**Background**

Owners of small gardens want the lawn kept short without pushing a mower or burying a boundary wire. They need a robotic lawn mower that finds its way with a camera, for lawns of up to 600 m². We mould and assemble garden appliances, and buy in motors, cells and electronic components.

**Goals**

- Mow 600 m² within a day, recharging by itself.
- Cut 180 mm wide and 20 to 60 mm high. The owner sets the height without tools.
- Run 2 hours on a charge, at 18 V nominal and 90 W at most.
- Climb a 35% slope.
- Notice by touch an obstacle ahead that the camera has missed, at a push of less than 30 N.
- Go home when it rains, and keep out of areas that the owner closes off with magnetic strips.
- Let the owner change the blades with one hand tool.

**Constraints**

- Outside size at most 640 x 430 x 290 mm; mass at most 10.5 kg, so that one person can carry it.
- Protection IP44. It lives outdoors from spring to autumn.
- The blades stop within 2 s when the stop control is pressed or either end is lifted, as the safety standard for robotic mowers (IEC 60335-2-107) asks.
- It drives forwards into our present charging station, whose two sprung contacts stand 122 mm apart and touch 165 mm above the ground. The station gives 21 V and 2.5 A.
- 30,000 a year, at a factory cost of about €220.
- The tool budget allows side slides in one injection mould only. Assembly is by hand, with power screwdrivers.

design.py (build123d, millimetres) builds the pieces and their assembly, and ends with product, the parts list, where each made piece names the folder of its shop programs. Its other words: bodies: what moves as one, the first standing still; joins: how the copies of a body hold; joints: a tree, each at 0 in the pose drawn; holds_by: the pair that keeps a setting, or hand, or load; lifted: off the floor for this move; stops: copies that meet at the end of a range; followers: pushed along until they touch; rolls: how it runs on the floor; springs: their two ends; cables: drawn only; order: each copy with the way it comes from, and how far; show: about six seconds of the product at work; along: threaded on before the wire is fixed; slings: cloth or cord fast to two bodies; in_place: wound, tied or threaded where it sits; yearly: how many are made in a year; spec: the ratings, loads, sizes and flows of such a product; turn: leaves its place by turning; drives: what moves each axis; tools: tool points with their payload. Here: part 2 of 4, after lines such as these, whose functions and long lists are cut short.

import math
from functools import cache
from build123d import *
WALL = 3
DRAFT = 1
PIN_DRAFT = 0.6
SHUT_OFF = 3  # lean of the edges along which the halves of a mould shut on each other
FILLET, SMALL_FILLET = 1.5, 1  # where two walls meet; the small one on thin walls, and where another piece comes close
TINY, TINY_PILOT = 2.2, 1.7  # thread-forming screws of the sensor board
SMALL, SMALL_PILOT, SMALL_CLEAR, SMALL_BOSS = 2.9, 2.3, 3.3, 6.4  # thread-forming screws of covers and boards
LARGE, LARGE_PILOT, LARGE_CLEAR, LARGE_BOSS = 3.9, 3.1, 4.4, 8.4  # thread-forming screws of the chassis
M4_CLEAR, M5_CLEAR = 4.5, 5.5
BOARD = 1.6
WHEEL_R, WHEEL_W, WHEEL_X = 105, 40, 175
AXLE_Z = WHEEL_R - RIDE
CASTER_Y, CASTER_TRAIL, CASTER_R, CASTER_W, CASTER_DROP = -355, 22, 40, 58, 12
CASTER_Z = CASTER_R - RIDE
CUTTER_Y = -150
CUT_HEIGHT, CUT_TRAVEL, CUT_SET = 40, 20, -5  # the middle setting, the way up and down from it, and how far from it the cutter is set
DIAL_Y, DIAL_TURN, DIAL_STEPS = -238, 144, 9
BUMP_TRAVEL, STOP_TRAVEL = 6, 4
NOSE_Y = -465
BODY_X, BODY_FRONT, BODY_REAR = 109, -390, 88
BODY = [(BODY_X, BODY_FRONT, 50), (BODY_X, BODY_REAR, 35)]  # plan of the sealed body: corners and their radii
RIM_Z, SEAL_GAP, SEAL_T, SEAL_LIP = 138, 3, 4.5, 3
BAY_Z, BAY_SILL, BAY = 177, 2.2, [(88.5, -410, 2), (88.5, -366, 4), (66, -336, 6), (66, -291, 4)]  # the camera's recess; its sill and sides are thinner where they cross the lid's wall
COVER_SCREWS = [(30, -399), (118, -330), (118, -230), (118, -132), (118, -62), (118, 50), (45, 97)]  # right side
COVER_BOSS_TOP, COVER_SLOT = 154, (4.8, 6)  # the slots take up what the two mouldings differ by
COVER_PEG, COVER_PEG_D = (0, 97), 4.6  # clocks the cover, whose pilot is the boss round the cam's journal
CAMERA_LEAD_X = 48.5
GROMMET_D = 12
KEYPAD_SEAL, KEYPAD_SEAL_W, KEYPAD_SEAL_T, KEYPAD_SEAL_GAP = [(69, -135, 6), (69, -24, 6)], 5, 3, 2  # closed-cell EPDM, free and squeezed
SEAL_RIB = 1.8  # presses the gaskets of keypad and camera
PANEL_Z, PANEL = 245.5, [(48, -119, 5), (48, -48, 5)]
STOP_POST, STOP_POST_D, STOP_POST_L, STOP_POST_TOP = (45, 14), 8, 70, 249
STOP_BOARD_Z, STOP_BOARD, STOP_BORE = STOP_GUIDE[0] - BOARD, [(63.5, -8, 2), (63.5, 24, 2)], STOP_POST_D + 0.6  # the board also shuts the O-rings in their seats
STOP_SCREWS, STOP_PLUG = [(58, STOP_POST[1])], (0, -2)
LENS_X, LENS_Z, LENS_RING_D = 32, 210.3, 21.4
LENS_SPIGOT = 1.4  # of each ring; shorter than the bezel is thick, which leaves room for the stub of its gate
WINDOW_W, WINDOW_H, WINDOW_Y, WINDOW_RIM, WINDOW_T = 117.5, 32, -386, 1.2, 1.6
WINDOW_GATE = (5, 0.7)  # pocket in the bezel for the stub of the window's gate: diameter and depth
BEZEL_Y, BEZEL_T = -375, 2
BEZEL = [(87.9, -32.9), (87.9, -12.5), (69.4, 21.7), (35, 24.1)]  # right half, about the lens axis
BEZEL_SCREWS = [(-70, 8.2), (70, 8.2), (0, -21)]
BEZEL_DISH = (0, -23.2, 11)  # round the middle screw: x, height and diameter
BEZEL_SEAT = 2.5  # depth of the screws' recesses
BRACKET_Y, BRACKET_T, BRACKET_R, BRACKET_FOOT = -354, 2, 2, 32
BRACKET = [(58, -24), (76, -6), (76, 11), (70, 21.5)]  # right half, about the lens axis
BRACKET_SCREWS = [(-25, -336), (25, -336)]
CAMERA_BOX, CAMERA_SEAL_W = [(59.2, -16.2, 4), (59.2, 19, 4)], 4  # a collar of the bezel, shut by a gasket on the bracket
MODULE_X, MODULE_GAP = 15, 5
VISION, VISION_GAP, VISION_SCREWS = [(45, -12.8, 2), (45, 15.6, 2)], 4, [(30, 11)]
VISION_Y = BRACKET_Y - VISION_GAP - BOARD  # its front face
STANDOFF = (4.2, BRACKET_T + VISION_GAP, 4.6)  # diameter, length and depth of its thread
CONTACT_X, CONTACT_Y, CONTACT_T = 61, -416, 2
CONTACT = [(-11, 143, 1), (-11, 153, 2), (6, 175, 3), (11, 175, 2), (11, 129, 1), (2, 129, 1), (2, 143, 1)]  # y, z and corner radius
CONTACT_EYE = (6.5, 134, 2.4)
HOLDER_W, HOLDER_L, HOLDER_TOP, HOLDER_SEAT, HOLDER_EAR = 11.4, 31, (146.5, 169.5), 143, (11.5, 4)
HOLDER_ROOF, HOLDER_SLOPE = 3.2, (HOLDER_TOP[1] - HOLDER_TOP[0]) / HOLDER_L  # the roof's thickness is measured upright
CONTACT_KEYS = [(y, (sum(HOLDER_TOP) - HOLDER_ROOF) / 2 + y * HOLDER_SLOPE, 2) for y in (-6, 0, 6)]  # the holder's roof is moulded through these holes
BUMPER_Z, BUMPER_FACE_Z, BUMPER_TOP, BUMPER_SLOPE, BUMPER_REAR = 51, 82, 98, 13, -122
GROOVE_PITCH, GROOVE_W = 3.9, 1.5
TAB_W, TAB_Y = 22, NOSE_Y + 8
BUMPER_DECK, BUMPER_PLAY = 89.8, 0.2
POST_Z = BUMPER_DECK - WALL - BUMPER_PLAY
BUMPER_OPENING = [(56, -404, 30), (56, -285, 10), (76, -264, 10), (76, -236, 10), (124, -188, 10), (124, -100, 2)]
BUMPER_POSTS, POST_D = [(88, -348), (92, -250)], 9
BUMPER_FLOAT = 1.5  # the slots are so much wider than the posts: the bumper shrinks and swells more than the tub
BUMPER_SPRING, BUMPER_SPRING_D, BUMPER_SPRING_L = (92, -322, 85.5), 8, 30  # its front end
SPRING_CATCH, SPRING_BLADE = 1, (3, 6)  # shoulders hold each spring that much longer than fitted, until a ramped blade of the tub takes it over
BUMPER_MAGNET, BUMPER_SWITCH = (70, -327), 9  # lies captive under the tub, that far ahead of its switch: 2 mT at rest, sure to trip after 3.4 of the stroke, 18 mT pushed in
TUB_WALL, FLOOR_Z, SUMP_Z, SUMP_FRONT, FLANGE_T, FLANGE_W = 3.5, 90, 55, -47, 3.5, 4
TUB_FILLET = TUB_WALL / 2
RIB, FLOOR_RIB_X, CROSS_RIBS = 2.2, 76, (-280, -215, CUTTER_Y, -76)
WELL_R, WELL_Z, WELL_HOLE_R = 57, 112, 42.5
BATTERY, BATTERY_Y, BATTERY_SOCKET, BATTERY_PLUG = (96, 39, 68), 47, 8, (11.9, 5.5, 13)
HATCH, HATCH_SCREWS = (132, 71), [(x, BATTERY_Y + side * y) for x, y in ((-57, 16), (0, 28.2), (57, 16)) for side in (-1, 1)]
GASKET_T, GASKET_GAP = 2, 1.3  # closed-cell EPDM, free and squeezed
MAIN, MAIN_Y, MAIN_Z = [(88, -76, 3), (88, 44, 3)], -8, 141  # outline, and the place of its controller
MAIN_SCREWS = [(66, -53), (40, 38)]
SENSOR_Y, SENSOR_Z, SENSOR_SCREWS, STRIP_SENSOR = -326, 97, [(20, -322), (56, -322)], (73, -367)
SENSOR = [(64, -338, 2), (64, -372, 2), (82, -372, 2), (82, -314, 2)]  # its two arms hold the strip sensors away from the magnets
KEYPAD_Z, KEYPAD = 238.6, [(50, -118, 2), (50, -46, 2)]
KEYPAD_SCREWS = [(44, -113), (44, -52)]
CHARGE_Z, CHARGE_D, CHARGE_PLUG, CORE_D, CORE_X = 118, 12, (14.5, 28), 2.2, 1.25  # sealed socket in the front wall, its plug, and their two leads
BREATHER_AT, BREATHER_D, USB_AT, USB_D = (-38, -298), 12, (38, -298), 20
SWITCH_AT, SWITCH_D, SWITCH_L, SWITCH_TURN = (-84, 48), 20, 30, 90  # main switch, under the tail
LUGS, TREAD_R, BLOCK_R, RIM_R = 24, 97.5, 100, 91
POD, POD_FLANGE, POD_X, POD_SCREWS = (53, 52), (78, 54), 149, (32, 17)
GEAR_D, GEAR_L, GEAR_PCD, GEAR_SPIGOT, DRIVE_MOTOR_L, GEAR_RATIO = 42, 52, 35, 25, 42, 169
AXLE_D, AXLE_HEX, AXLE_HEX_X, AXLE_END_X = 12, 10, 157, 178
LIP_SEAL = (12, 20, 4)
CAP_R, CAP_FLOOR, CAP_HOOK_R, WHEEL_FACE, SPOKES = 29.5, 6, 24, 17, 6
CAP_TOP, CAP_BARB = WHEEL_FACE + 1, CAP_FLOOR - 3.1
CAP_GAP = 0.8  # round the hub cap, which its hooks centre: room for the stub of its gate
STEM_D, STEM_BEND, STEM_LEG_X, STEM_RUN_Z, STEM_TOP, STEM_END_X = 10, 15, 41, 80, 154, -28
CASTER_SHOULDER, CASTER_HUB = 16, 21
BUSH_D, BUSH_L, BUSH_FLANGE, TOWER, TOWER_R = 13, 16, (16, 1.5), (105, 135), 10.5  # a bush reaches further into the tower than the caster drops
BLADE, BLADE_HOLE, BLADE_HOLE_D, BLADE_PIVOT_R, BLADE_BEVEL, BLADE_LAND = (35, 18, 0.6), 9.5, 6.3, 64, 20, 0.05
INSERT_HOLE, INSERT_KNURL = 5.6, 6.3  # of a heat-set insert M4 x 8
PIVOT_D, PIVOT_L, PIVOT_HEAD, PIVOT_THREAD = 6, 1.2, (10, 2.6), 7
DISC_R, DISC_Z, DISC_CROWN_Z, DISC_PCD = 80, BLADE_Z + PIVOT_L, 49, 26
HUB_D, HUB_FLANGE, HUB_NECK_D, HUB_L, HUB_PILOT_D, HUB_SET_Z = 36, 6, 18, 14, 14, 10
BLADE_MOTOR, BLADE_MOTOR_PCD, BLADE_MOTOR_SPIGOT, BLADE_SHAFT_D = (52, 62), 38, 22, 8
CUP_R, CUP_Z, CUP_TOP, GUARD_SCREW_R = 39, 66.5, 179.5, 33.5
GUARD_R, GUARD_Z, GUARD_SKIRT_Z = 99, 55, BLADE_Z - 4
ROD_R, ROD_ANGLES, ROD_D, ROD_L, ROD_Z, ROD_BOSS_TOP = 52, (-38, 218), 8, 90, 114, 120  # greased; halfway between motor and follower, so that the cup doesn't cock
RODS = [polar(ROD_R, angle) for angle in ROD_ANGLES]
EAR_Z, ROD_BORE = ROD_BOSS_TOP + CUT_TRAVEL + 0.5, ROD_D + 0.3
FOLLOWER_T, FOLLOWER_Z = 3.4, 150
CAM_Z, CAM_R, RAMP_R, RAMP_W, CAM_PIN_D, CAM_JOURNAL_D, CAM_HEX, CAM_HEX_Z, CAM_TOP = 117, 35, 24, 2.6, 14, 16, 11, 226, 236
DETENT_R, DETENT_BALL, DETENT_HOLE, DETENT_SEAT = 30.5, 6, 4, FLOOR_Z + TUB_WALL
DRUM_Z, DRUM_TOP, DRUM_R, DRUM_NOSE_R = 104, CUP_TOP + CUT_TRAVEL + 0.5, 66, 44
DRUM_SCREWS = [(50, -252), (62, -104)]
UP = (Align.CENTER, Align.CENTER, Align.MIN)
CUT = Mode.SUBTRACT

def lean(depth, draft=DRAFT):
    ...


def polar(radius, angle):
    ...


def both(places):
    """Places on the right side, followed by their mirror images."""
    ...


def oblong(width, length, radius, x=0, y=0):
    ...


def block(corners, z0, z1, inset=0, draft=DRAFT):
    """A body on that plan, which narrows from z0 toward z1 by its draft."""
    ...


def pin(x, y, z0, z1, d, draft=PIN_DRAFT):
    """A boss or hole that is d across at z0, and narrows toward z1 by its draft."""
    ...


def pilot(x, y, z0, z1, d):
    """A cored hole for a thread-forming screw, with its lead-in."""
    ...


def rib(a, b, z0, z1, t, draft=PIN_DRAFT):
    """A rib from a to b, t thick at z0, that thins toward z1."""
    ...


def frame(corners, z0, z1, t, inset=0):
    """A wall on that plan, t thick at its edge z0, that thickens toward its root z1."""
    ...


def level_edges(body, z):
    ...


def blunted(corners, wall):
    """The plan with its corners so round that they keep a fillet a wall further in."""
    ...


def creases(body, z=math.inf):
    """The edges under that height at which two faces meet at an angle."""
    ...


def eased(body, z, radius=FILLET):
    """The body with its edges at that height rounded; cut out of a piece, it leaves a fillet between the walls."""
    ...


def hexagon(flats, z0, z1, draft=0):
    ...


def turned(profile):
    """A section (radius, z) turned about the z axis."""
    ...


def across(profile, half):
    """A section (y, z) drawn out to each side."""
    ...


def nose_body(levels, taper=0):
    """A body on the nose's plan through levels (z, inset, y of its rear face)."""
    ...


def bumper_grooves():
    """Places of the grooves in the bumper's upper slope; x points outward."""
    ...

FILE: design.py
def make_bumper():
    under, face = BUMPER_DECK - WALL, lean(BUMPER_FACE_Z - BUMPER_Z, 1.5)
    x, y, z = BUMPER_SPRING
    rear = lambda z, wall=0: BUMPER_REAR - wall - lean(z - BUMPER_Z, SHUT_OFF)
    held = BUMPER_SPRING_L + SPRING_CATCH
    trough = lambda side, wall, length: block(oblong(BUMPER_SPRING_D + 1, length, 0.5, side * x, y + length / 2), z - BUMPER_SPRING_D / 2 - wall, BUMPER_DECK + 1 - wall, -wall, -PIN_DRAFT)
    slot = lambda side: block(oblong(SPRING_BLADE[0] + BUMPER_FLOAT + 0.5, SPRING_BLADE[1] + BUMP_TRAVEL + 1, 0.5, side * x, y + BUMPER_SPRING_L + (SPRING_BLADE[1] - BUMP_TRAVEL) / 2), z - 10, BUMPER_DECK + 1, 0, -PIN_DRAFT)
    with BuildPart() as bumper:
        add(nose_body([(z, inset, rear(z)) for z, inset in ((BUMPER_Z, 0), (BUMPER_FACE_Z, face), (BUMPER_TOP, BUMPER_SLOPE))]))
        fillet([edge for edge in bumper.edges().filter_by_position(Axis.Z, BUMPER_Z + 1, BUMPER_FACE_Z) if edge.bounding_box().size.Z < 0.01 and edge.center().Y < BUMPER_REAR - 5], 1.2)
        add(block(oblong(TAB_W, 10, 3, 0, TAB_Y + 5), BUMPER_FACE_Z + 8, BUMPER_TOP, 0, 5))
        add(nose_body([(z, inset, rear(z, 3)) for z, inset in ((BUMPER_Z - 1, 3), (BUMPER_FACE_Z - 1, face + 3), (BUMPER_TOP - 3, BUMPER_SLOPE + 1.6))])
            .cut(nose_body([(under, BUMPER_SLOPE + 5.5, 0), (BUMPER_TOP, BUMPER_SLOPE + 5, 0)])), mode=CUT)
        add(nose_body([(BUMPER_DECK, BUMPER_SLOPE + 8.5, 0), (BUMPER_TOP + 1, BUMPER_SLOPE + 8, 0)]), mode=CUT)
        add([block(both(BUMPER_OPENING), BUMPER_TOP, BUMPER_Z - 2, 1.2, -SHUT_OFF), block(oblong(TAB_W - 5, 5.5, 1.5, 0, TAB_Y + 5.3), BUMPER_FACE_Z - 2, BUMPER_TOP - 2.6)], mode=CUT)
        add([trough(side, WALL, held + SPRING_BLADE[1]) for side in (1, -1)] + [pin(x, y, under + 1, under - 2.5, 10) for x, y in both([BUMPER_MAGNET])])
        add([*(trough(side, 0, held) for side in (1, -1)), *(slot(side) for side in (1, -1)), *(pin(x, y, BUMPER_DECK - 3, BUMPER_DECK + 1, 5.91, 0) for x, y in both([BUMPER_MAGNET]))], mode=CUT)
        add([block(oblong(POST_D + BUMPER_FLOAT, POST_D + BUMP_TRAVEL + 0.1, POST_D / 2, x, y - BUMP_TRAVEL / 2), under - 1, BUMPER_DECK + 1, 0, 0) for x, y in both(BUMPER_POSTS)], mode=CUT)
        add([pin(x, y, under - 1, BUMPER_DECK + 1, 11, 0) for x, y in both(COVER_SCREWS[1:3])], mode=CUT)  # a driver reaches the cover's screws
        places = bumper_grooves()
        inside = nose_body([(z, inset + 1.5, rear(z, 1.5)) for z, inset in ((BUMPER_Z, 0), (BUMPER_FACE_Z, face), (BUMPER_TOP - 1, BUMPER_SLOPE - 0.5))])
        stay = across([(-1, BUMPER_Z + 4), (-6, BUMPER_Z + 4), (-38, under + 1), (-20, under + 1), (-20, BUMPER_TOP), (-1, BUMPER_TOP)], 5).rotate(Axis.Z, -90)
        stay = stay.intersect(rib((-50, 0), (5, 0), BUMPER_TOP, BUMPER_Z, 2.2)).solid()
        add([(place * stay).intersect(inside).solid() for k, place in enumerate(places) if k // 2 % 15 == 7])
        slope = lambda inset: BUMPER_FACE_Z + (BUMPER_TOP - BUMPER_FACE_Z) * (inset - face) / (BUMPER_SLOPE - face)
        groove = lambda end: Solid.make_loft([Wire.make_polygon([(-inset - tilt, -GROOVE_W * wide, slope(inset) + 0.6), (-inset - tilt, GROOVE_W * wide, slope(inset) + 0.6), (-inset, 0, slope(inset) - depth)])
                                              for inset, tilt, depth, wide in ((face + 1.5, -0.1, 0.4, 0.6), (end - 0.4, 0.1, 0.3 + 0.07 * end, 0.8))], ruled=True)
        full, under_tab = groove(BUMPER_SLOPE), groove(TAB_Y - NOSE_Y)
        add([place * (full if abs(place.position.X) > TAB_W / 2 + 2 else under_tab) for place in places], mode=CUT)
    return bumper.part


# ---- Camera, contacts and controls. Camera pieces lie about the middle of the lens axes, with z toward the front
def window_plan(inset=0):
    return oblong(WINDOW_W - 2 * inset, WINDOW_H - 2 * inset, WINDOW_H / 2 - inset - 0.4)


def make_camera_bezel():
    pod, back = BEZEL_Y - WINDOW_Y, BEZEL_Y - BRACKET_Y
    plan = both([(x, y, r) for (x, y), r in zip(BEZEL, (1, 2, 2, 150))])
    floor = pod - WINDOW_T - 0.4
    corners = lambda wall: [block(oblong(40, 40, 9, side * 82.5, 13), -BEZEL_SEAT - wall, 1, -wall, -5) for side in (-1, 1)]
    with BuildPart() as room:
        add([eased(block(blunted(plan, BEZEL_T), -8, -BEZEL_T, BEZEL_T), -BEZEL_T, SMALL_FILLET), block(window_plan(), -3, floor - BEZEL_T, BEZEL_T)])
        fillet(level_edges(room.part, floor - BEZEL_T), SMALL_FILLET)
        add([*corners(BEZEL_T), pin(*BEZEL_DISH[:2], -BEZEL_SEAT - BEZEL_T, -1, BEZEL_DISH[2] + 2 * BEZEL_T, -DRAFT)], mode=CUT)
    with BuildPart() as bezel:
        add([block(plan, -7, 0), block(window_plan(-0.6), -1, floor, 0, 3)])
        add([room.part, *corners(0)], mode=CUT)
        add([pin(x, y, back, -BEZEL_SEAT - 1, SMALL_BOSS + 0.2, -PIN_DRAFT) for x, y in BEZEL_SCREWS])
        add(frame(both(CAMERA_BOX), back + GASKET_GAP, -1, SEAL_RIB))
        add(pin(*BEZEL_DISH[:2], -BEZEL_SEAT, 0.5, BEZEL_DISH[2], -12), mode=CUT)
        add([pin(x, y, back - 1, 0, SMALL_CLEAR + 0.3, 0.6) for x, y in BEZEL_SCREWS], mode=CUT)
        add([pin(side * LENS_X, 0, 0, pod, LENS_RING_D - 2.4, 0) for side in (-1, 1)], mode=CUT)
        add(pin(0, 0, floor, floor - WINDOW_GATE[1], WINDOW_GATE[0], 10), mode=CUT)
    return bezel.part


def make_window_rim():
    with BuildPart() as rim:
        add(block(window_plan(), 0, WINDOW_T + 0.4))
        add(block(window_plan(WINDOW_RIM), -1, 3, 0, 0), mode=CUT)
    return rim.part


def make_window():
    with BuildPart() as window:
        add(block(window_plan(WINDOW_RIM + 0.1), 0, WINDOW_T))
        add([pin(side * LENS_X, 0, 0, WINDOW_T, LENS_RING_D + 0.2, -DRAFT) for side in (-1, 1)], mode=CUT)
    return window.part


def make_lens_ring():
    r = LENS_RING_D / 2
    with BuildPart() as ring:
        add(turned([(r - 2.6, -LENS_SPIGOT), (r - 1.25, -LENS_SPIGOT), (r - 1.25, 0), (r, 0), (r - 0.05, WINDOW_T), (r - 1.2, WINDOW_T)]))
    return ring.part


def bracket_holes():
    """Holes in the upright of the camera bracket, about the lens axis: x, height, diameter."""
    return [*((x, y, SMALL_PILOT) for x, y in BEZEL_SCREWS), *((x, y, STANDOFF[0]) for x, y in BOARDS["vision"][1]), (CAMERA_LEAD_X, 0, GROMMET_D)]


def make_camera_bracket():  # back wall of the camera's box: carries the camera and spreads the processor's heat
    foot, bend = BAY_Z - LENS_Z, BRACKET_R + BRACKET_T
    half = BRACKET[0][0]
    with BuildPart() as bracket:
        with BuildSketch(Plane.YZ):
            with Locations((foot, 0)):
                Rectangle(60, BRACKET_FOOT, align=(Align.MIN, Align.MAX))
            fillet(vertices().group_by(Axis.X)[0].sort_by(Axis.Y)[-1], bend)
            with BuildSketch(mode=CUT):
                with Locations((foot + BRACKET_T, -BRACKET_T)):
                    Rectangle(70, BRACKET_FOOT, align=(Align.MIN, Align.MAX))
                fillet(vertices().group_by(Axis.X)[0].sort_by(Axis.Y)[-1], BRACKET_R)
        extrude(amount=80, both=True)
        add(block(both([(half, foot - 10, 2), *((x, y, 2) for x, y in BRACKET)]), -BRACKET_FOOT - 1, 1, 0, 0), mode=Mode.INTERSECT)
        add([pin(x, y, -BRACKET_T, 0, d, 0) for x, y, d in bracket_holes()], mode=CUT)
        with Locations(*[Plane((x, foot, BRACKET_Y - y), z_dir=(0, 1, 0)) for x, y in BRACKET_SCREWS]):
            Cylinder(SMALL_CLEAR / 2, BRACKET_T, align=UP, mode=CUT)
    return bracket.part


def make_stereo_camera():  # two sensors with sealed M12 x 0.5 lenses on one board
    reach = VISION_Y - WINDOW_Y - WINDOW_T - 1
    with BuildPart() as camera:
        add([block(oblong(2 * LENS_X + 20, 20, 2), MODULE_GAP, MODULE_GAP + BOARD, 0, 0), *(pin(side * MODULE_X, 0, 0, MODULE_GAP, 5.5, 0) for side in (-1, 1))])
        for side in (-1, 1):
            add([block(oblong(16, 16, 1, side * LENS_X), MODULE_GAP + BOARD, 11, 0, 0), pin(side * LENS_X, 0, 11, 16, 12, 0), pin(side * LENS_X, 0, 16, reach, 15.6, 0)])
            add(Pos(side * LENS_X, 0, reach) * turned([(0, -0.6), (2, -0.9), (3.5, -1.6), (4.4, -1.6), (4.6, 0), (0, 0)]), mode=CUT)
        add([pin(side * MODULE_X, 0, 0, MODULE_GAP + BOARD, 3.2, 0) for side in (-1, 1)], mode=CUT)
    return camera.part


def make_board(corners, holes, bores=()):
    with BuildPart() as board:
        add(block(corners, 0, BOARD, 0, 0))
        add([*(pin(x, y, 0, BOARD, 3.2, 0) for x, y in holes), *(pin(x, y, 0, BOARD, d, 0) for x, y, d in bores)], mode=CUT)
    return board.part


def about(y0, places):
    """The right half and its mirror image, measured from that y."""
    return [(x, y - y0, *rest) for x, y, *rest in both(places)]


BOARDS = {  # outline, mounting holes and other holes
    "main": (about(MAIN_Y, MAIN), about(MAIN_Y, MAIN_SCREWS)),
    "vision": (both(VISION), [*both([(MODULE_X, 0)]), *both(VISION_SCREWS)]),
    "sensor": (about(SENSOR_Y, SENSOR), about(SENSOR_Y, SENSOR_SCREWS)),
    "keypad": (both(KEYPAD), both(KEYPAD_SCREWS)),
    "stop": (both(STOP_BOARD), both(STOP_SCREWS), both([(*STOP_POST, STOP_BORE)]))}


def make_main_board():
    return make_board(*BOARDS["main"])


def make_vision_board():
    return make_board(*BOARDS["vision"])


def make_sensor_board():
    return make_board(*BOARDS["sensor"])


def make_keypad_board():
    return make_board(*BOARDS["keypad"])


def make_stop_board():
    return make_board(*BOARDS["stop"])


FILM_T, FILM = 0.2, both([(x - 0.5, y + math.copysign(0.5, -83 - y), r) for x, y, r in PANEL])


def make_keypad_film():
    with BuildPart() as film:
        add(block(FILM, 0, FILM_T, 0, 0))
    return film.part


ELECTRODE = [(0, -7), (0.8, -7), (1.04, -6.5), (1.04, 0), (1.5, 0), (1.4, 4.6), (0.9, 5.4), (0, 5.4)]


def make_rain_electrode():
    with BuildPart() as electrode:
        add(turned(ELECTRODE))
    return electrode.part


def make_charging_contact(keys=True):  # lies flat: x is the mower's y, y its height
    with BuildPart() as contact:
        add(block(CONTACT[::-1], -CONTACT_T / 2, CONTACT_T / 2, 0, 0))
        add(pin(*CONTACT_EYE[:2], -CONTACT_T, CONTACT_T, CONTACT_EYE[2], 0), mode=CUT)  # the lead is soldered in here, under a glue-lined sleeve
        if keys:
            add([pin(y, z, -CONTACT_T, CONTACT_T, d, 0) for y, z, d in CONTACT_KEYS], mode=CUT)
    return contact.part


CONTACT_UPRIGHT = Plane.YZ.location


def make_contact_holder(keys=True):
    low, high = HOLDER_TOP
    roof = lambda less: across([(-20, low - less - 4.5 * HOLDER_SLOPE), (20, high - less + 4.5 * HOLDER_SLOPE), (20, 130), (-20, 130)], 10)
    plan = oblong(HOLDER_W, HOLDER_L, HOLDER_W / 2 - 1.2)
    with BuildPart() as holder:
        add(block(plan, HOLDER_SEAT - WALL, 180, 0, PIN_DRAFT).intersect(roof(0)).solid())
        add(block(oblong(2 * HOLDER_EAR[0] + 8, 9, 3.5, 0, HOLDER_EAR[1]), HOLDER_SEAT - WALL, HOLDER_SEAT))
        add(block(plan, HOLDER_SEAT - WALL, 180, 1.6, PIN_DRAFT).intersect(roof(HOLDER_ROOF)).solid(), mode=CUT)
        add([pin(side * HOLDER_EAR[0], HOLDER_EAR[1], 135, 145, SMALL_CLEAR, 0) for side in (-1, 1)], mode=CUT)
        add(CONTACT_UPRIGHT * make_charging_contact(keys), mode=CUT)
    return holder.part


# ---- Chassis
def tub_side(z):
    """Half width of the tub at that height."""
    return BODY_X - lean(RIM_Z - z)


def tub_ports():
    """Holes in the tub's side and front walls, by the way that their slide draws: each a plane inside the tub, and a diameter."""
    drive = [(0, 0, GEAR_D + 1), *((i * POD_SCREWS[0], k * POD_SCREWS[1], M4_CLEAR) for i in (-1, 1) for k in (-1, 1))]
    ports = {way: [(Plane((side * (BODY_X - 6), y, AXLE_Z + z), z_dir=(side, 0, 0)), d) for y, z, d in drive] for way, side in (("+X", 1), ("-X", -1))}
    return {**ports, "-Y": [(Plane((0, BODY_FRONT + 6, CHARGE_Z), z_dir=(0, -1, 0)), CHARGE_D + 0.3)]}


def make_tub(ports=True):
    floor, sump, bay_top = FLOOR_Z + TUB_WALL, SUMP_Z + TUB_WALL, SUMP_Z + BATTERY[2] + 2
    plan, bay = both(BODY), oblong(BATTERY[0] + 4, BATTERY[1] + 4, 6, 0, BATTERY_Y)
    step = lambda wall: eased(across([(-420, 40), (SUMP_FRONT + wall + 1, 40), (SUMP_FRONT + wall, FLOOR_Z + wall), (-420, FLOOR_Z + wall)], 130), FLOOR_Z + wall, TUB_FILLET + wall)
    battery_bay = lambda wall: eased(block(bay, SUMP_Z, bay_top + wall, -wall), bay_top + wall, TUB_FILLET + wall)
    well = lambda wall: eased(pin(0, CUTTER_Y, FLOOR_Z, WELL_Z + wall, 2 * (WELL_R + wall), DRAFT), WELL_Z + wall, TUB_FILLET + wall)
    pillars = [*((x, y, MAIN_Z) for x, y in both(MAIN_SCREWS[:1])), (0, DIAL_Y, CAM_Z)]
    small = [*((x, y, floor, SENSOR_Z) for x, y in both(SENSOR_SCREWS)), *((x, y, bay_top, MAIN_Z) for x, y in both(MAIN_SCREWS[1:]))]
    spring_end, spring_low = BUMPER_SPRING[1] + BUMPER_SPRING_L, BUMPER_SPRING[2] - BUMPER_SPRING_D / 2
    ramp = across([(spring_end - 1, spring_low + 1), (spring_end + 3, spring_low - 5), (spring_end - 1, spring_low - 5)], BODY_X)
    lugs = [*both(COVER_SCREWS), COVER_PEG]
    with BuildPart() as room:
        add(block(plan, RIM_Z, sump, TUB_WALL))
        add(step(TUB_WALL), mode=CUT)
        fillet(creases(room.part, RIM_Z), TUB_FILLET)
    with BuildPart() as tub:
        add(block(plan, RIM_Z, SUMP_Z))
        add(step(0), mode=CUT)
        fillet(creases(tub.part, RIM_Z), TUB_WALL)
        add(block(plan, RIM_Z, RIM_Z - FLANGE_T, -FLANGE_W))
        fillet(min(Wire.combine(level_edges(tub.part, RIM_Z - FLANGE_T)), key=lambda line: line.length).edges(), TUB_FILLET)
        lug = rib((-12, 0), (0, 0), RIM_Z, RIM_Z - FLANGE_T, 14.6).fuse(pin(0, 0, RIM_Z, RIM_Z - FLANGE_T, 15), *(rib((-12, y), (-0.5, y), RIM_Z - 1, RIM_Z - 14, RIB) for y in (-5.9, 5.9)))
        add([Location((x, y, 0), 90 - math.copysign(90, x) if abs(x) > BODY_X else math.copysign(90, y)) * lug for x, y in lugs])  # the gussets bear the seal's force
        add(room.part, mode=CUT)
        # Battery bay, cutter well, caster tower and pillars rise from the floor and are open below
        add([battery_bay(TUB_WALL), well(TUB_WALL),
             Pos(0, CASTER_Y) * turned([(0, FLOOR_Z), (15.5, FLOOR_Z), (15.2, TOWER[0] + TUB_WALL), (TOWER_R + 0.3, TOWER[0] + TUB_WALL), (TOWER_R, TOWER[1]), (0, TOWER[1])]),
             *(pin(x, y, FLOOR_Z, z - 10, 13, DRAFT) for x, y, z in pillars[:2]), pin(0, DIAL_Y, FLOOR_Z, CAM_Z, CAM_PIN_D + 8, DRAFT)])
        fillet([edge for face in tub.faces().filter_by(Plane.XY) if round(face.center().Z, 3) in (floor, sump) for foot in face.inner_wires() for edge in foot.edges()], TUB_FILLET)
        add([*(pin(x, y, z - 11, z, SMALL_BOSS) for x, y, z in pillars[:2]), *(pin(x, y, z0 - 1, z1, SMALL_BOSS) for x, y, z0, z1 in small),
             pin(0, DIAL_Y, CAM_Z - 1, CAM_Z + 8, CAM_PIN_D), pin(0, DIAL_Y - DETENT_R, floor - 1, CAM_Z - 0.4, DETENT_BALL + 5),
             *(pin(x, CUTTER_Y + y, WELL_Z + 1, ROD_BOSS_TOP, ROD_D + 5.4) for x, y in RODS),
             *(pin(x, y, floor - 1, DRUM_Z, LARGE_BOSS) for x, y in both(DRUM_SCREWS)), *(pin(x, y, sump - 1, SUMP_Z + 14, LARGE_BOSS) for x, y in HATCH_SCREWS),
             *(pin(x, y, floor - 1, FLOOR_Z + 11, LARGE_BOSS) for x, y in both(BUMPER_POSTS)), *(pin(x, y, FLOOR_Z + 1, POST_Z, POST_D) for x, y in both(BUMPER_POSTS)),
             *(rib((x, spring_end), (x, spring_end + SPRING_BLADE[1]), FLOOR_Z + 1, spring_low - 4, SPRING_BLADE[0]).cut(ramp) for x, *_ in both([BUMPER_SPRING]))])
        add([rib((0, CASTER_Y - 8), (0, BODY_FRONT + 2), floor - 1, floor + 13, RIB), *(rib((side * 8, CASTER_Y), (side * 60, CASTER_Y), floor - 1, floor + 20, RIB) for side in (-1, 1))])
        for side in (-1, 1):  # a grid of ribs stiffens floor and walls
            add([rib((side * FLOOR_RIB_X, CROSS_RIBS[0]), (side * FLOOR_RIB_X, CROSS_RIBS[-1]), floor - 1, floor + 8, RIB),
                 *(rib((side * (BODY_X - 2), y), (side * (WELL_R + 1 if y == CUTTER_Y else 15), y), floor - 1, floor + 9, RIB) for y in CROSS_RIBS),
                 *(rib((side * (BODY_X - 1.5), y), (side * (BODY_X - 12), y), floor - 1, RIM_Z - 6, RIB + 0.5) for y in CROSS_RIBS)])
        add([battery_bay(0), well(0), eased(pin(0, CASTER_Y, FLOOR_Z, TOWER[0], 24.6, DRAFT), TOWER[0], TUB_FILLET),
             *(pin(x, y, FLOOR_Z, z - 12.5, 8, DRAFT) for x, y, z in pillars[:2]), pin(0, DIAL_Y, FLOOR_Z, CAM_Z - TUB_WALL, CAM_PIN_D + 2.4, DRAFT),
             pin(0, DIAL_Y, CAM_Z - 4, CAM_Z + 5.5, CAM_PIN_D - 5)], mode=CUT)
        add([pin(0, CUTTER_Y, WELL_Z, WELL_Z + 4, 2 * WELL_HOLE_R, -DRAFT), pin(0, CASTER_Y, FLOOR_Z, TOWER[1], BUSH_D - 0.05, 0),
             pin(0, DIAL_Y - DETENT_R, DETENT_SEAT, CAM_Z, DETENT_BALL + 0.15, -0.3), *(pin(x, CUTTER_Y + y, ROD_Z, ROD_BOSS_TOP, ROD_D - 0.06, 0) for x, y in RODS),
             pin(0, BATTERY_Y + BATTERY_SOCKET, bay_top - 1, bay_top + 4, 18, 0), pin(*BREATHER_AT, FLOOR_Z, floor, BREATHER_D + 0.3, 0), pin(*USB_AT, FLOOR_Z, floor, USB_D + 0.3, 0),
             pin(*SWITCH_AT, SUMP_Z, sump, SWITCH_D + 0.3, 0)], mode=CUT)
        add([*(block(oblong(*COVER_SLOT, COVER_SLOT[0] / 2 - 0.2, x, y), RIM_Z - 4, RIM_Z, 0, -DRAFT) for x, y in lugs), *(pilot(x, y, MAIN_Z, MAIN_Z - 9.5, SMALL_PILOT) for x, y in both(MAIN_SCREWS)),
             *(pilot(x, y, SENSOR_Z, FLOOR_Z + 1.4, TINY_PILOT) for x, y in both(SENSOR_SCREWS)), *(pilot(x, y, DRUM_Z, DRUM_Z - 11.5, LARGE_PILOT) for x, y in both(DRUM_SCREWS)),
             *(pilot(x, y, SUMP_Z, SUMP_Z + 11.5, LARGE_PILOT) for x, y in HATCH_SCREWS), *(pilot(x, y, POST_Z, FLOOR_Z + 9, LARGE_PILOT) for x, y in both(BUMPER_POSTS))], mode=CUT)
        if ports:
            add([Solid.make_cylinder(d / 2, 8, plane) for holes in tub_ports().values() for plane, d in holes], mode=CUT)
    return tub.part


def make_perimeter_seal():  # closed-cell EPDM, drawn free; the cover squeezes it by a third, with under 30 N on each screw
    plan = both(BODY)
    with BuildPart() as seal:
        add([block(plan, RIM_Z, RIM_Z + SEAL_T, -1.5, 0), block(plan, RIM_Z - SEAL_LIP, RIM_Z + 1, TUB_WALL + 0.1, 0)])
        add(block(plan, RIM_Z - SEAL_LIP, RIM_Z + SEAL_T, TUB_WALL + 0.1 + SEAL_LIP, 0), mode=CUT)
    return seal.part


def band(corners, outward, width):
    """Outline and window of a gasket that follows a plan of four corners."""
    middle = sum(y for _, y, _ in corners) / len(corners)
    return [both([(x + more, y + math.copysign(1, y - middle) * more, r + more) for x, y, r in corners]) for more in (outward, outward - width)]


HATCH_PLAN = oblong(*HATCH, 12, 0, BATTERY_Y)
GASKETS = {  # thickness, outline, window and holes
    "hatch": (GASKET_T, HATCH_PLAN, oblong(BATTERY[0] + 4, BATTERY[1] + 4, 6, 0, BATTERY_Y), [(x, y, 7.2) for x, y in HATCH_SCREWS]),
    "drive": (GASKET_T, oblong(*POD_FLANGE, 6), None, [(0, 0, GEAR_D + 2), *((i * POD_SCREWS[0], k * POD_SCREWS[1], 7.4) for i in (-1, 1) for k in (-1, 1))]),
    "keypad": (KEYPAD_SEAL_T, *band(KEYPAD_SEAL, 0, KEYPAD_SEAL_W), []),
    "camera": (GASKET_T, *band(CAMERA_BOX, (CAMERA_SEAL_W - SEAL_RIB) / 2, CAMERA_SEAL_W), [])}


def make_gasket(t, plan, window, holes):
    with BuildPart() as gasket:
        add(block(plan, 0, t, 0, 0))
        add([*(pin(x, y, 0, t, d, 0) for x, y, d in holes), *([block(window, 0, t, 0, 0)] if window else [])], mode=CUT)
    return gasket.part


def make_hatch_gasket():
    return make_gasket(*GASKETS["hatch"])


def make_drive_gasket():
    return make_gasket(*GASKETS["drive"])


def make_keypad_gasket():
    return make_gasket(*GASKETS["keypad"])


def make_camera_gasket():
    return make_gasket(*GASKETS["camera"])


def make_battery_hatch():  # its top face is z = 0
    with BuildPart() as hatch:
        add(block(HATCH_PLAN, 0, -TUB_WALL))
        add([pin(x, y, -1, GASKET_GAP, 7) for x, y in HATCH_SCREWS])  # set the gasket's squeeze
        add([rib((x, BATTERY_Y - 32), (x, BATTERY_Y + 32), -1, -11, 2.2, 2) for x in range(-45, 46, 18)])  # comb that keeps toes from the blades
        add([rib((-51, BATTERY_Y + k), (51, BATTERY_Y + k), -1, -11, 2.2, 2) for k in (-22, 22)])  # keep the long edges on the gasket
        add([rib((-42, BATTERY_Y + k), (42, BATTERY_Y + k), -1, GASKET_GAP, 2) for k in (-10, 10)])  # the pack stands on these
        add([pin(x, y, -4, 2, LARGE_CLEAR, 0) for x, y in HATCH_SCREWS], mode=CUT)
    return hatch.part

def make_battery():  # ten 18650 cells in shrink sleeve, with the protection board on top
    with BuildPart() as pack:
        with BuildSketch():
            with GridLocations(19.2, 19.8, 5, 2):
                Circle(9.6 + 0.01)
            Rectangle(BATTERY[0] - 8, BATTERY[1] - 8)
        extrude(amount=BATTERY[2] - 3)
        add(block(oblong(BATTERY[0] - 8, BATTERY[1] - 10, 2), BATTERY[2] - 3, BATTERY[2], 0, 0))
        add(block(oblong(BATTERY_PLUG[0] + 2, BATTERY_PLUG[1] + 2, 1, 0, BATTERY_SOCKET), BATTERY[2], BATTERY[2] + 6, 0, 0))  # MR30 socket
        with Locations((0, BATTERY_SOCKET, BATTERY[2] + 1)):
            Box(BATTERY_PLUG[0] - 0.04, BATTERY_PLUG[1] - 0.04, BATTERY_PLUG[2], align=UP, mode=CUT)
    return pack.part


PAD_T, PAD = 3, oblong(80, 12, 2)


def make_battery_pad():  # drawn free; the hatch squeezes it to 2
    with BuildPart() as pad:
        add(block(PAD, 0, PAD_T, 0, 0))
    return pad.part


def make_usb_socket():  # USB type A, mouth 12.5 x 5.1
    with BuildPart() as socket:
        add([pin(0, 0, -2, 0, USB_D + 6, 0), pin(0, 0, 0, 22, USB_D, 0)])
        add([make_ring(USB_D, USB_D + 4, 1.15).moved(Pos(0, 0, -1.15)), pin(0, 0, -2, 4, USB_D - 3, 0), block(oblong(12.5, 5.1, 0.4), 4, 13, 0, 0)], mode=CUT)
    return socket.part


def make_usb_plug():
    r = USB_D / 2 - 1.1
    with BuildPart() as plug:
        add([turned([(0, -2), (r + 3, -2), (r + 3, 0), (r, 0), (r, 4), (r - 0.6, 5), (r - 2.2, 5), (r - 2.4, 0), (0, 0)]), block(oblong(14, 8, 3, 11), -2, -0.4, 0, 0)])
    return plug.part


def make_main_switch():  # z = 0 is its flange's back
    with BuildPart() as switch:
        add([pin(0, 0, -2, 0, SWITCH_D + 6, 0), pin(0, 0, 0, SWITCH_L, SWITCH_D, 0)])
        add([make_ring(SWITCH_D, SWITCH_D + 4, 1.15).moved(Pos(0, 0, -1.15)), pin(0, 0, -2, 10, 6.1, 0)], mode=CUT)
    return switch.part


def make_switch_knob():
    with BuildPart() as knob:
        add([pin(0, 0, -2.1, 9.9, 6, 0), pin(0, 0, -4.5, -2.1, SWITCH_D, 0), block(oblong(5, SWITCH_D - 2, 2), -4.5, -11, 0, 4)])
    return knob.part


def make_charging_socket():  # M12 x 1 to IEC 61076-2-101, outside; z = 0 is its flange's back
    r = CHARGE_D / 2
    with BuildPart() as socket:
        add(turned([(0, -3), (4, -3), (4, -12), (r, -12), (r, -3), (r + 3, -3), (r + 3, 0), (r + 2, 0), (r + 2, -1.15), (r, -1.15), (r, 9.4), (r - 0.6, 10), (0, 10)]))
    return socket.part


def make_charging_plug():  # z = 0 is its mouth
    r, length = CHARGE_PLUG[0] / 2, CHARGE_PLUG[1]
    with BuildPart() as plug:
        add(turned([(0, -1), (3.9, -1), (3.9, -8.5), (CHARGE_D / 2, -8.5), (CHARGE_D / 2, 0), (r, 0), (r, -12), (r - 1.2, -12), (r - 2.5, -length), (0, -length)]))
    return plug.part


# ---- Wheel drives; z points outward along the axle
POD_TILT, POD_SEAT = Rot(DRAFT, 0, 0), GASKET_GAP + 3.4  # the flange lies on the tub's drafted wall


def make_motor_housing():  # z = 0 is the tub's side at the axle's height, y is up
    length = POD_X - tub_side(AXLE_Z)
    screws = [(i * POD_SCREWS[0], k * POD_SCREWS[1]) for i in (-1, 1) for k in (-1, 1)]
    with BuildPart() as housing:
        add([block(oblong(*POD, 12), 2.5, length), pin(0, 0, length - 1, length + LIP_SEAL[2] + 0.5, LIP_SEAL[1] + 5)])
        add([POD_TILT * block(oblong(*POD_FLANGE, 6), GASKET_GAP, POD_SEAT, 0, 3), *(POD_TILT * pin(x, y, GASKET_GAP + 0.1, 0, 7.2, 4) for x, y in screws)])  # the collars set the gasket's squeeze
        add([block(oblong(*POD, 12), -1, length - 3.2, TUB_WALL), pin(0, 0, length - 4, length - 1.4, GEAR_SPIGOT + 0.1, 0), pin(0, 0, length - 4, length + 1, AXLE_D + 2, 0),
             pin(0, 0, length + 0.5, length + 6, LIP_SEAL[1] - 0.1, 0)], mode=CUT)
        add([*(pin(x, y, -1, POD_SEAT + 1, M4_CLEAR + 0.1, 0) for x, y in screws), *(pin(*polar(GEAR_PCD / 2, 45 + 90 * k), length - 4, length + 1, M4_CLEAR, 0) for k in range(4))], mode=CUT)
    return housing.part


GEAR_FACE_X = POD_X - 3.2


def make_gearmotor():  # z = 0 is its mounting face
    with BuildPart() as case:
        add(turned([(0, -GEAR_L - DRIVE_MOTOR_L), (GEAR_D / 2 - 3, -GEAR_L - DRIVE_MOTOR_L), (GEAR_D / 2 - 0.5, -GEAR_L - DRIVE_MOTOR_L + 2), (GEAR_D / 2 - 0.5, -GEAR_L), (GEAR_D / 2, -GEAR_L),
                    (GEAR_D / 2, 0), (GEAR_SPIGOT / 2, 0), (GEAR_SPIGOT / 2, 1.6), (AXLE_D / 2 + 0.04, 1.6), (AXLE_D / 2 + 0.04, -20), (9.04, -20), (9.04, -30.1), (0, -30.1)]))
        add([pin(*polar(GEAR_PCD / 2, 45 + 90 * k), 0, -9, 4, 0) for k in range(4)], mode=CUT)
    return case.part


def make_gearmotor_shaft():  # with the last planet carrier
    end = AXLE_END_X - GEAR_FACE_X
    with BuildPart() as shaft:
        add([pin(0, 0, -30.05, -20.05, 18, 0), pin(0, 0, -21, AXLE_HEX_X - GEAR_FACE_X - 0.5, AXLE_D, 0), hexagon(AXLE_HEX, 0, end)])
        add(pin(0, 0, end, end - 14, 5, 0), mode=CUT)
    return shaft.part


def make_wheel():
    half, face, hub = WHEEL_W / 2 - 0.5, WHEEL_FACE, AXLE_HEX_X - WHEEL_X
    pocket = lambda wall: eased(block([(42, -11, 5), (79, -29, 8), (79, 29, 8), (42, 11, 5)], 7 - wall, face + 1 - wall, -wall, -12), 7 - wall, FILLET + wall)
    pockets = lambda wall: [pocket(wall).rotate(Axis.Z, 360 / SPOKES * k) for k in range(SPOKES)]
    recess = lambda wall: eased(pin(0, 0, CAP_FLOOR - wall, face + 1 - wall, 2 * (CAP_R + CAP_GAP + wall), -DRAFT), CAP_FLOOR - wall, CAP_GAP + wall)
    with BuildPart() as room:
        add(pin(0, 0, -half - 1, face - WALL, 2 * WHEEL_R, 0))
        add([*pockets(WALL), recess(WALL)], mode=CUT)
        fillet(level_edges(room.part, face - WALL), FILLET)
        add(eased(pin(0, 0, -half - 1, face - WALL, 2 * (RIM_R - 3.3), PIN_DRAFT), face - WALL), mode=Mode.INTERSECT)
        add([pin(0, 0, hub, face, AXLE_HEX + 7.5, -PIN_DRAFT), *(rib((5, 0), (RIM_R, 0), face, hub + 3, 2.6).rotate(Axis.Z, 360 / SPOKES * (k + 0.5)) for k in range(SPOKES))], mode=CUT)
        fillet([edge for edge in creases(room.part) if edge.length > 45 and edge.center().Z > face - WALL - 0.1], SMALL_FILLET)  # roots of the ribs
    with BuildPart() as wheel:
        add(turned([(0, -half), (RIM_R - 0.4, -half), (RIM_R, 0), (RIM_R - 0.4, half), (RIM_R - 3, half), (RIM_R - 4, face), (0, face)]))
        fillet(level_edges(wheel.part, face), FILLET)
        add([room.part, *pockets(0), recess(0)], mode=CUT)
        add([hexagon(AXLE_HEX + 0.1, hub - 1, AXLE_END_X - WHEEL_X), pin(0, 0, hub, hub + 1.2, AXLE_D + 0.6, 45), pin(0, 0, 0, face, M5_CLEAR, 0)], mode=CUT)
        add([block(oblong(3.6, 9, 0.4, CAP_HOOK_R - 1.7), CAP_FLOOR - 3.5, CAP_FLOOR + 1, 0, 0).rotate(Axis.Z, 120 * k) for k in range(3)], mode=CUT)
    return wheel.part


def make_tyre():
    half, pitch = WHEEL_W / 2, 360 / LUGS

    def tread(z, less, phase):
        block_half, tip, foot = 0.27 * pitch, 0.55, 1.55
        steps = [(TREAD_R, -block_half - 0.5), (BLOCK_R, -block_half), (BLOCK_R, -foot), (WHEEL_R, -tip), (WHEEL_R, tip), (BLOCK_R, foot), (BLOCK_R, block_half), (TREAD_R, block_half + 0.5)]
        return Wire.make_polygon([(*polar(r - less, (k + phase) * pitch + a), z) for k in range(LUGS) for r, a in steps])

    with BuildPart() as tyre:
        add([Solid.make_loft([tread(0, 0, phase), tread(side * half, lean(half), phase)], ruled=True) for side, phase in ((1, 0), (-1, 0.5))])
        add(turned([(0, -half), (RIM_R - 0.4, -half), (RIM_R - 0.4, -half + 0.5), (RIM_R, 0), (RIM_R - 0.4, half - 0.5), (RIM_R - 0.4, half), (0, half)]), mode=CUT)
    return tyre.part


def barb_windows():
    """The room over each barb of the hub cap, which tapers down to it."""
    return [block(oblong(2.8, 9.8, 1.1, CAP_HOOK_R + 0.5), CAP_TOP, CAP_BARB, 0, SHUT_OFF).rotate(Axis.Z, 120 * k) for k in range(3)]


def make_hub_cap():
    top, barb = CAP_TOP, CAP_BARB
    hook = Solid.extrude(Face(Wire.make_polygon([(r, -4, z) for r, z in ((CAP_HOOK_R - 1.8, top - 1), (CAP_HOOK_R - 1.5, barb - 2.6), (CAP_HOOK_R - 0.5, barb - 2.6), (CAP_HOOK_R + 0.7, barb - 0.6),
                                                                         (CAP_HOOK_R + 0.7, barb), (CAP_HOOK_R, barb), (CAP_HOOK_R - 0.15, top), (CAP_HOOK_R - 1, top))])), (0, 8, 0))
    with BuildPart() as cap:
        add(turned([(0, top), (CAP_R - 2, top), (CAP_R - 0.2, top - 1.5), (CAP_R, CAP_FLOOR), (CAP_R - 1.7, CAP_FLOOR), (CAP_R - 2, top - 2.6), (CAP_R - 2.8, top - 2), (0, top - 2)]))
        add(barb_windows(), mode=CUT)
        add([hook.intersect(rib((15, 0), (30, 0), top, barb - 3, 7.9)).solid().rotate(Axis.Z, 120 * k) for k in range(3)])
    return cap.part


# ---- Caster
def make_caster_half():  # two are welded face to face
    half, shoulder = CASTER_W / 2, CASTER_SHOULDER

    def body(wall):
        with BuildSketch(Plane.XZ, mode=Mode.PRIVATE) as section:
            Polygon((0, -wall), (CASTER_R - wall, -wall), (CASTER_R - wall - 0.4, half - wall), (17 + wall / 2, half - wall), (13 + wall / 2, CASTER_HUB - wall), (0, CASTER_HUB - wall), align=None)
            fillet(section.vertices().group_by(Axis.Y)[-1].sort_by(Axis.X)[-1], shoulder - wall)
        return Solid.revolve(section.sketch.face(), 360, Axis.Z)

    pegs = [polar(22, 90 * k) for k in range(4)]
    with BuildPart() as wheel:
        add(body(0))
        add(body(3).cut(pin(0, 0, 0, half, STEM_D + 5.6, -PIN_DRAFT), *(rib((5, 0), (CASTER_R, 0), half, 0, 2.2).rotate(Axis.Z, 45 + 90 * k) for k in range(4)),
                        *(pin(x, y, 0, half, 5, -PIN_DRAFT) for x, y in pegs)), mode=CUT)
        add([pin(x, y, 1, -2.5, 2.4) for x, y in pegs[::2]])  # each peg finds a hole of the other half
        add([pin(0, 0, 0, half, STEM_D + 0.3, 0), pin(0, 0, 0, CASTER_HUB - 6, STEM_D + 1.2), *(pin(x, y, 0, half - 3, 2.5) for x, y in pegs[1::2])], mode=CUT)
    return wheel.part


STEM_PATH = [(0, 0, STEM_TOP), (0, 0, STEM_RUN_Z), (STEM_LEG_X, 0, STEM_RUN_Z), (STEM_LEG_X, CASTER_TRAIL, CASTER_Z), (STEM_END_X, CASTER_TRAIL, CASTER_Z)]


def make_caster_stem():
    with BuildPart() as stem:
        with BuildLine() as path:
            FilletPolyline(*STEM_PATH, radius=STEM_BEND)
        with BuildSketch(Plane(STEM_PATH[0])):
            Circle(STEM_D / 2)
        sweep(path=path.wire())
    return stem.part


# ---- Cutter and height setting, at the middle of their travel
def make_blade():  # pivots about its origin
    length, width, t = BLADE
    bevel = (t - BLADE_LAND) / math.tan(math.radians(BLADE_BEVEL))
    with BuildPart() as blade:
        with BuildSketch(Plane.YZ.offset(-BLADE_HOLE)):
            Polygon((-width / 2, 0), (width / 2, 0), (width / 2, BLADE_LAND), (width / 2 - bevel, t), (bevel - width / 2, t), (-width / 2, BLADE_LAND), align=None)
        extrude(amount=length)
        Cylinder(BLADE_HOLE_D / 2, t, align=UP, mode=CUT)
    return blade.part


PIVOT_SOCKET = (3, 1.7)
PIVOT_PROFILE = [(0, -PIVOT_L - PIVOT_HEAD[1]), (PIVOT_HEAD[0] / 2 - 1, -PIVOT_L - PIVOT_HEAD[1]), (PIVOT_HEAD[0] / 2, 1 - PIVOT_L - PIVOT_HEAD[1]), (PIVOT_HEAD[0] / 2, -PIVOT_L),
                 (PIVOT_D / 2, -PIVOT_L), (PIVOT_D / 2, 0), (1.77, 0), (1.77, 0.7), (2, 0.9), (2, PIVOT_THREAD - 0.5), (1.5, PIVOT_THREAD), (0, PIVOT_THREAD)]


def make_blade_screw():  # shoulder screw, M4; z = 0 is the shoulder's end
    head = -PIVOT_L - PIVOT_HEAD[1]
    with BuildPart() as screw:
        add(turned(PIVOT_PROFILE))
        add(hexagon(PIVOT_SOCKET[0], head, head + PIVOT_SOCKET[1]), mode=CUT)
    return screw.part


def make_blade_disc():
    pivots, t = [polar(BLADE_PIVOT_R, 120 * k + 90) for k in range(3)], WALL
    with BuildPart() as disc:
        add(turned([(HUB_PILOT_D / 2 + 0.05, DISC_CROWN_Z), (24, DISC_CROWN_Z), (37, DISC_Z), (DISC_R, DISC_Z), (DISC_R - 0.1, DISC_Z + 5), (DISC_R - 2, DISC_Z + 5), (DISC_R - 2.2, DISC_Z + t),
                    (38.2, DISC_Z + t), (25.2, DISC_CROWN_Z + t), (HUB_PILOT_D / 2 + 0.05, DISC_CROWN_Z + t)]))
        fillet([*level_edges(disc.part, DISC_Z + t), max(level_edges(disc.part, DISC_CROWN_Z), key=lambda edge: edge.length)], FILLET)
        add([pin(x, y, DISC_Z + 1, DISC_Z + 9, 2 * INSERT_KNURL) for x, y in pivots] + [rib((30, 0), (DISC_R - 1, 0), DISC_Z + 1, DISC_Z + 5, 1.8).rotate(Axis.Z, 60 * k + 30).cut(pin(0, 0, 30, 60, 75, 0)) for k in range(6)])
        add([*(pin(x, y, DISC_Z, DISC_Z + 10, INSERT_HOLE, 0) for x, y in pivots), *(pin(*polar(DISC_PCD / 2, 120 * k + 90), 45, 55, M4_CLEAR, 0) for k in range(3))], mode=CUT)
    return disc.part


HUB_Z = DISC_CROWN_Z + WALL


def make_blade_hub():  # z = 0 is the face that the disc lies against
    with BuildPart() as hub:
        r, pilot_r, neck = BLADE_SHAFT_D / 2, HUB_PILOT_D / 2, HUB_NECK_D / 2
        add(turned([(r, -WALL), (pilot_r - 0.5, -WALL), (pilot_r, 0.5 - WALL), (pilot_r, 0), (HUB_D / 2, 0), (HUB_D / 2, HUB_FLANGE), (neck, HUB_FLANGE), (neck, HUB_L - 0.5), (neck - 0.5, HUB_L), (r + 0.4, HUB_L), (r, HUB_L - 0.4)]))
        add([pin(*polar(DISC_PCD / 2, 120 * k + 90), 0, HUB_FLANGE, 4, 0) for k in range(3)], mode=CUT)
        add(Solid.make_cylinder(2, neck, Plane((0, 0, HUB_SET_Z), z_dir=(1, 0, 0))), mode=CUT)
    return hub.part


MOTOR_Z, MOTOR_GLAND = CUP_Z + TUB_WALL, 1.15


def make_blade_motor():  # z = 0 is its mounting face
    r, length = BLADE_MOTOR[0] / 2, BLADE_MOTOR[1]
    with BuildPart() as case:
        add(turned([(5.04, -3), (BLADE_MOTOR_SPIGOT / 2, -3), (BLADE_MOTOR_SPIGOT / 2, 0), (r, 0), (r, 9), (r - 0.6, 9), (r - 0.6, length - 9), (r, length - 9), (r, length - 1.5), (r - 1.5, length),
                    (0, length), (0, 50.05), (13.3, 50.05), (13.3, 11.95), (5.04, 11.95)]))
        add([pin(*polar(BLADE_MOTOR_PCD / 2, 45 + 90 * k), 0, 8, 4, 0) for k in range(4)], mode=CUT)
    return case.part


def make_blade_rotor():  # shaft with a flat and an M4 end thread
    shoulder, end = HUB_Z + HUB_L - MOTOR_Z, DISC_CROWN_Z + 0.4 - MOTOR_Z
    with BuildPart() as rotor:
        add([pin(0, 0, end, shoulder, BLADE_SHAFT_D - 0.02, 0), pin(0, 0, shoulder, 13, 10, 0), pin(0, 0, 12, 50, 26, 0)])
        add([pin(0, 0, end, end + 9, 4, 0), block(oblong(2, 10, 0.3, BLADE_SHAFT_D / 2 + 0.5), end, shoulder - 0.5, 0, 0)], mode=CUT)
    return rotor.part


def make_motor_cup(drilled=True):
    tip = DIAL_Y - CUTTER_Y + RAMP_R - 4
    nose_z, root_t = FOLLOWER_Z + FOLLOWER_T / 2, FOLLOWER_T + 2 * lean(CUP_TOP - FOLLOWER_Z, PIN_DRAFT)
    arm = both([(4.5, tip + 9.5, 1), (15, -CUP_R + 9, 1)])
    with BuildPart() as cup:
        add(block(arm, CUP_TOP, FOLLOWER_Z + 3, 0, PIN_DRAFT))  # hollow arm: takes a hand's full torque at the cam's end stops
        add(block(arm, FOLLOWER_Z + 3, CUP_TOP - WALL, WALL, PIN_DRAFT), mode=CUT)
        add(pin(0, 0, CUP_Z, CUP_TOP, 2 * CUP_R, -PIN_DRAFT).intersect(pin(0, 0, CUP_Z, CUP_TOP, 2 * CUP_R - 1.2, -30)).solid())  # with a lead-in for the bellows
        ear = [pin(ROD_R, 0, EAR_Z, CUP_TOP, ROD_D + 5.4, -PIN_DRAFT), *(rib((CUP_R - 2, y * 2), (ROD_R - 2.5, y), CUP_TOP, EAR_Z + 1, 2.6) for y in (-4.6, 4.6))]
        add([shape.rotate(Axis.Z, angle) for angle in ROD_ANGLES for shape in ear])  # these run on the guide rods
        with BuildSketch(Plane.XZ.offset(-tip - 11)):  # follower that rides on the cam
            with BuildLine():
                Polyline((-FOLLOWER_T / 2, nose_z), (-root_t / 2, CUP_TOP), (root_t / 2, CUP_TOP), (FOLLOWER_T / 2, nose_z))
                ThreePointArc((FOLLOWER_T / 2, nose_z), (0, FOLLOWER_Z), (-FOLLOWER_T / 2, nose_z))
            make_face()
        extrude(amount=11)
        add(eased(pin(0, 0, MOTOR_Z, CUP_TOP, 2 * (CUP_R - WALL), -PIN_DRAFT), MOTOR_Z).cut(*(pin(*polar(GUARD_SCREW_R, 120 * k + 90), CUP_Z, CUP_Z + 11, 7.4) for k in range(3))), mode=CUT)
        add([pin(0, 0, CUP_Z, MOTOR_Z, BLADE_MOTOR_SPIGOT + 0.15, 0), *(pin(*polar(BLADE_MOTOR_PCD / 2, 45 + 90 * k), CUP_Z, MOTOR_Z, M4_CLEAR, 0) for k in range(4)),
             pin(0, 0, MOTOR_Z - MOTOR_GLAND, MOTOR_Z, BLADE_MOTOR_SPIGOT + 4, 0), *(pin(x, y, EAR_Z, CUP_TOP, ROD_BORE, 0 if drilled else PIN_DRAFT) for x, y in RODS),
             *(pin(x, y, EAR_Z, EAR_Z + 0.8, ROD_D + 1.6, 45) for x, y in RODS), *(pilot(*polar(GUARD_SCREW_R, 120 * k + 90), CUP_Z, CUP_Z + 8.5, SMALL_PILOT) for k in range(3))], mode=CUT)
    return cup.part


def make_blade_guard():
    plan = both([(GUARD_R, -GUARD_R, 8), (GUARD_R, GUARD_R, GUARD_R - 1)])
    with BuildPart() as guard:
        add([eased(block(plan, GUARD_SKIRT_Z, GUARD_Z + WALL, 0, 3), GUARD_Z + WALL, WALL), turned([(0, GUARD_Z), (52, GUARD_Z), (41, CUP_Z), (0, CUP_Z)])])
        fillet(min(level_edges(guard.part, GUARD_Z + WALL), key=lambda edge: edge.distance_to((0, 0, GUARD_Z))), WALL)
        add([eased(block(plan, GUARD_SKIRT_Z, GUARD_Z, WALL, 3), GUARD_Z), eased(turned([(0, GUARD_Z), (48.4, GUARD_Z), (39.9, CUP_Z - WALL), (0, CUP_Z - WALL)]), CUP_Z - WALL, WALL), pin(0, 0, GUARD_Z, CUP_Z, 50, 0)], mode=CUT)
        add(across([(-GUARD_R - 1, GUARD_SKIRT_Z - 1), (-GUARD_R + 30, GUARD_SKIRT_Z - 1), (-GUARD_R + 9, GUARD_Z - 1), (-GUARD_R - 1, GUARD_Z - 1)], 110), mode=CUT)  # open to the standing grass
        add([pin(*polar(GUARD_SCREW_R, 120 * k + 90), 60, CUP_Z, SMALL_CLEAR, 0) for k in range(3)], mode=CUT)
    return guard.part


BELLOWS_WALL, BELLOWS_FOLDS, BELLOWS_R, COLLAR, BELLOWS_Z = 0.8, 4, (42.5, 52), 6, CUP_Z + CUT_SET + 0.3  # pulls under 3 N at the lowest cut, against the cutter's 10


BEAD_R, BEAD_LIP, BEAD_TOP = WELL_HOLE_R - 2, 2, WELL_Z + TUB_WALL + 3  # the cup leaves the bead less room than its lip needs to come out


def bellows_line():
    """The bellows' inner face, from the collar on the cup to the bead in the tub."""
    low, high = BELLOWS_Z + COLLAR + 1, WELL_Z - 4.5
    folds = [(BELLOWS_R[k % 2], low + (high - low) * k / (2 * BELLOWS_FOLDS)) for k in range(2 * BELLOWS_FOLDS + 1)]
    return [(CUP_R - 0.2, BELLOWS_Z), (CUP_R - 0.2, BELLOWS_Z + COLLAR), *folds[:-1], (BEAD_R, high), (BEAD_R, BEAD_TOP)]


def make_bellows():
    neck, roof = WELL_HOLE_R + 0.2, WELL_Z + TUB_WALL
    with BuildPart() as bellows:
        with BuildSketch(Plane.XZ):
            Polygon(*bellows_line(), (0, BEAD_TOP), (0, BELLOWS_Z), align=None)
            offset(amount=BELLOWS_WALL)
            Polygon((0, WELL_Z - 2), (neck + 3, WELL_Z - 2), (neck + 3, WELL_Z), (neck, WELL_Z), (neck, roof), (WELL_HOLE_R + BEAD_LIP, roof), (WELL_HOLE_R + BEAD_LIP, roof + 0.8),
                    (WELL_HOLE_R - 0.6, BEAD_TOP), (0, BEAD_TOP), align=None)  # the bead sits in the well's roof like a grommet
            with Locations((0, BELLOWS_Z)):
                Rectangle(70, BEAD_TOP - BELLOWS_Z, align=(Align.MIN, Align.MIN), mode=Mode.INTERSECT)
            Polygon(*bellows_line(), (0, BEAD_TOP), (0, BELLOWS_Z), align=None, mode=CUT)
        revolve(axis=Axis.Z)
    return bellows.part
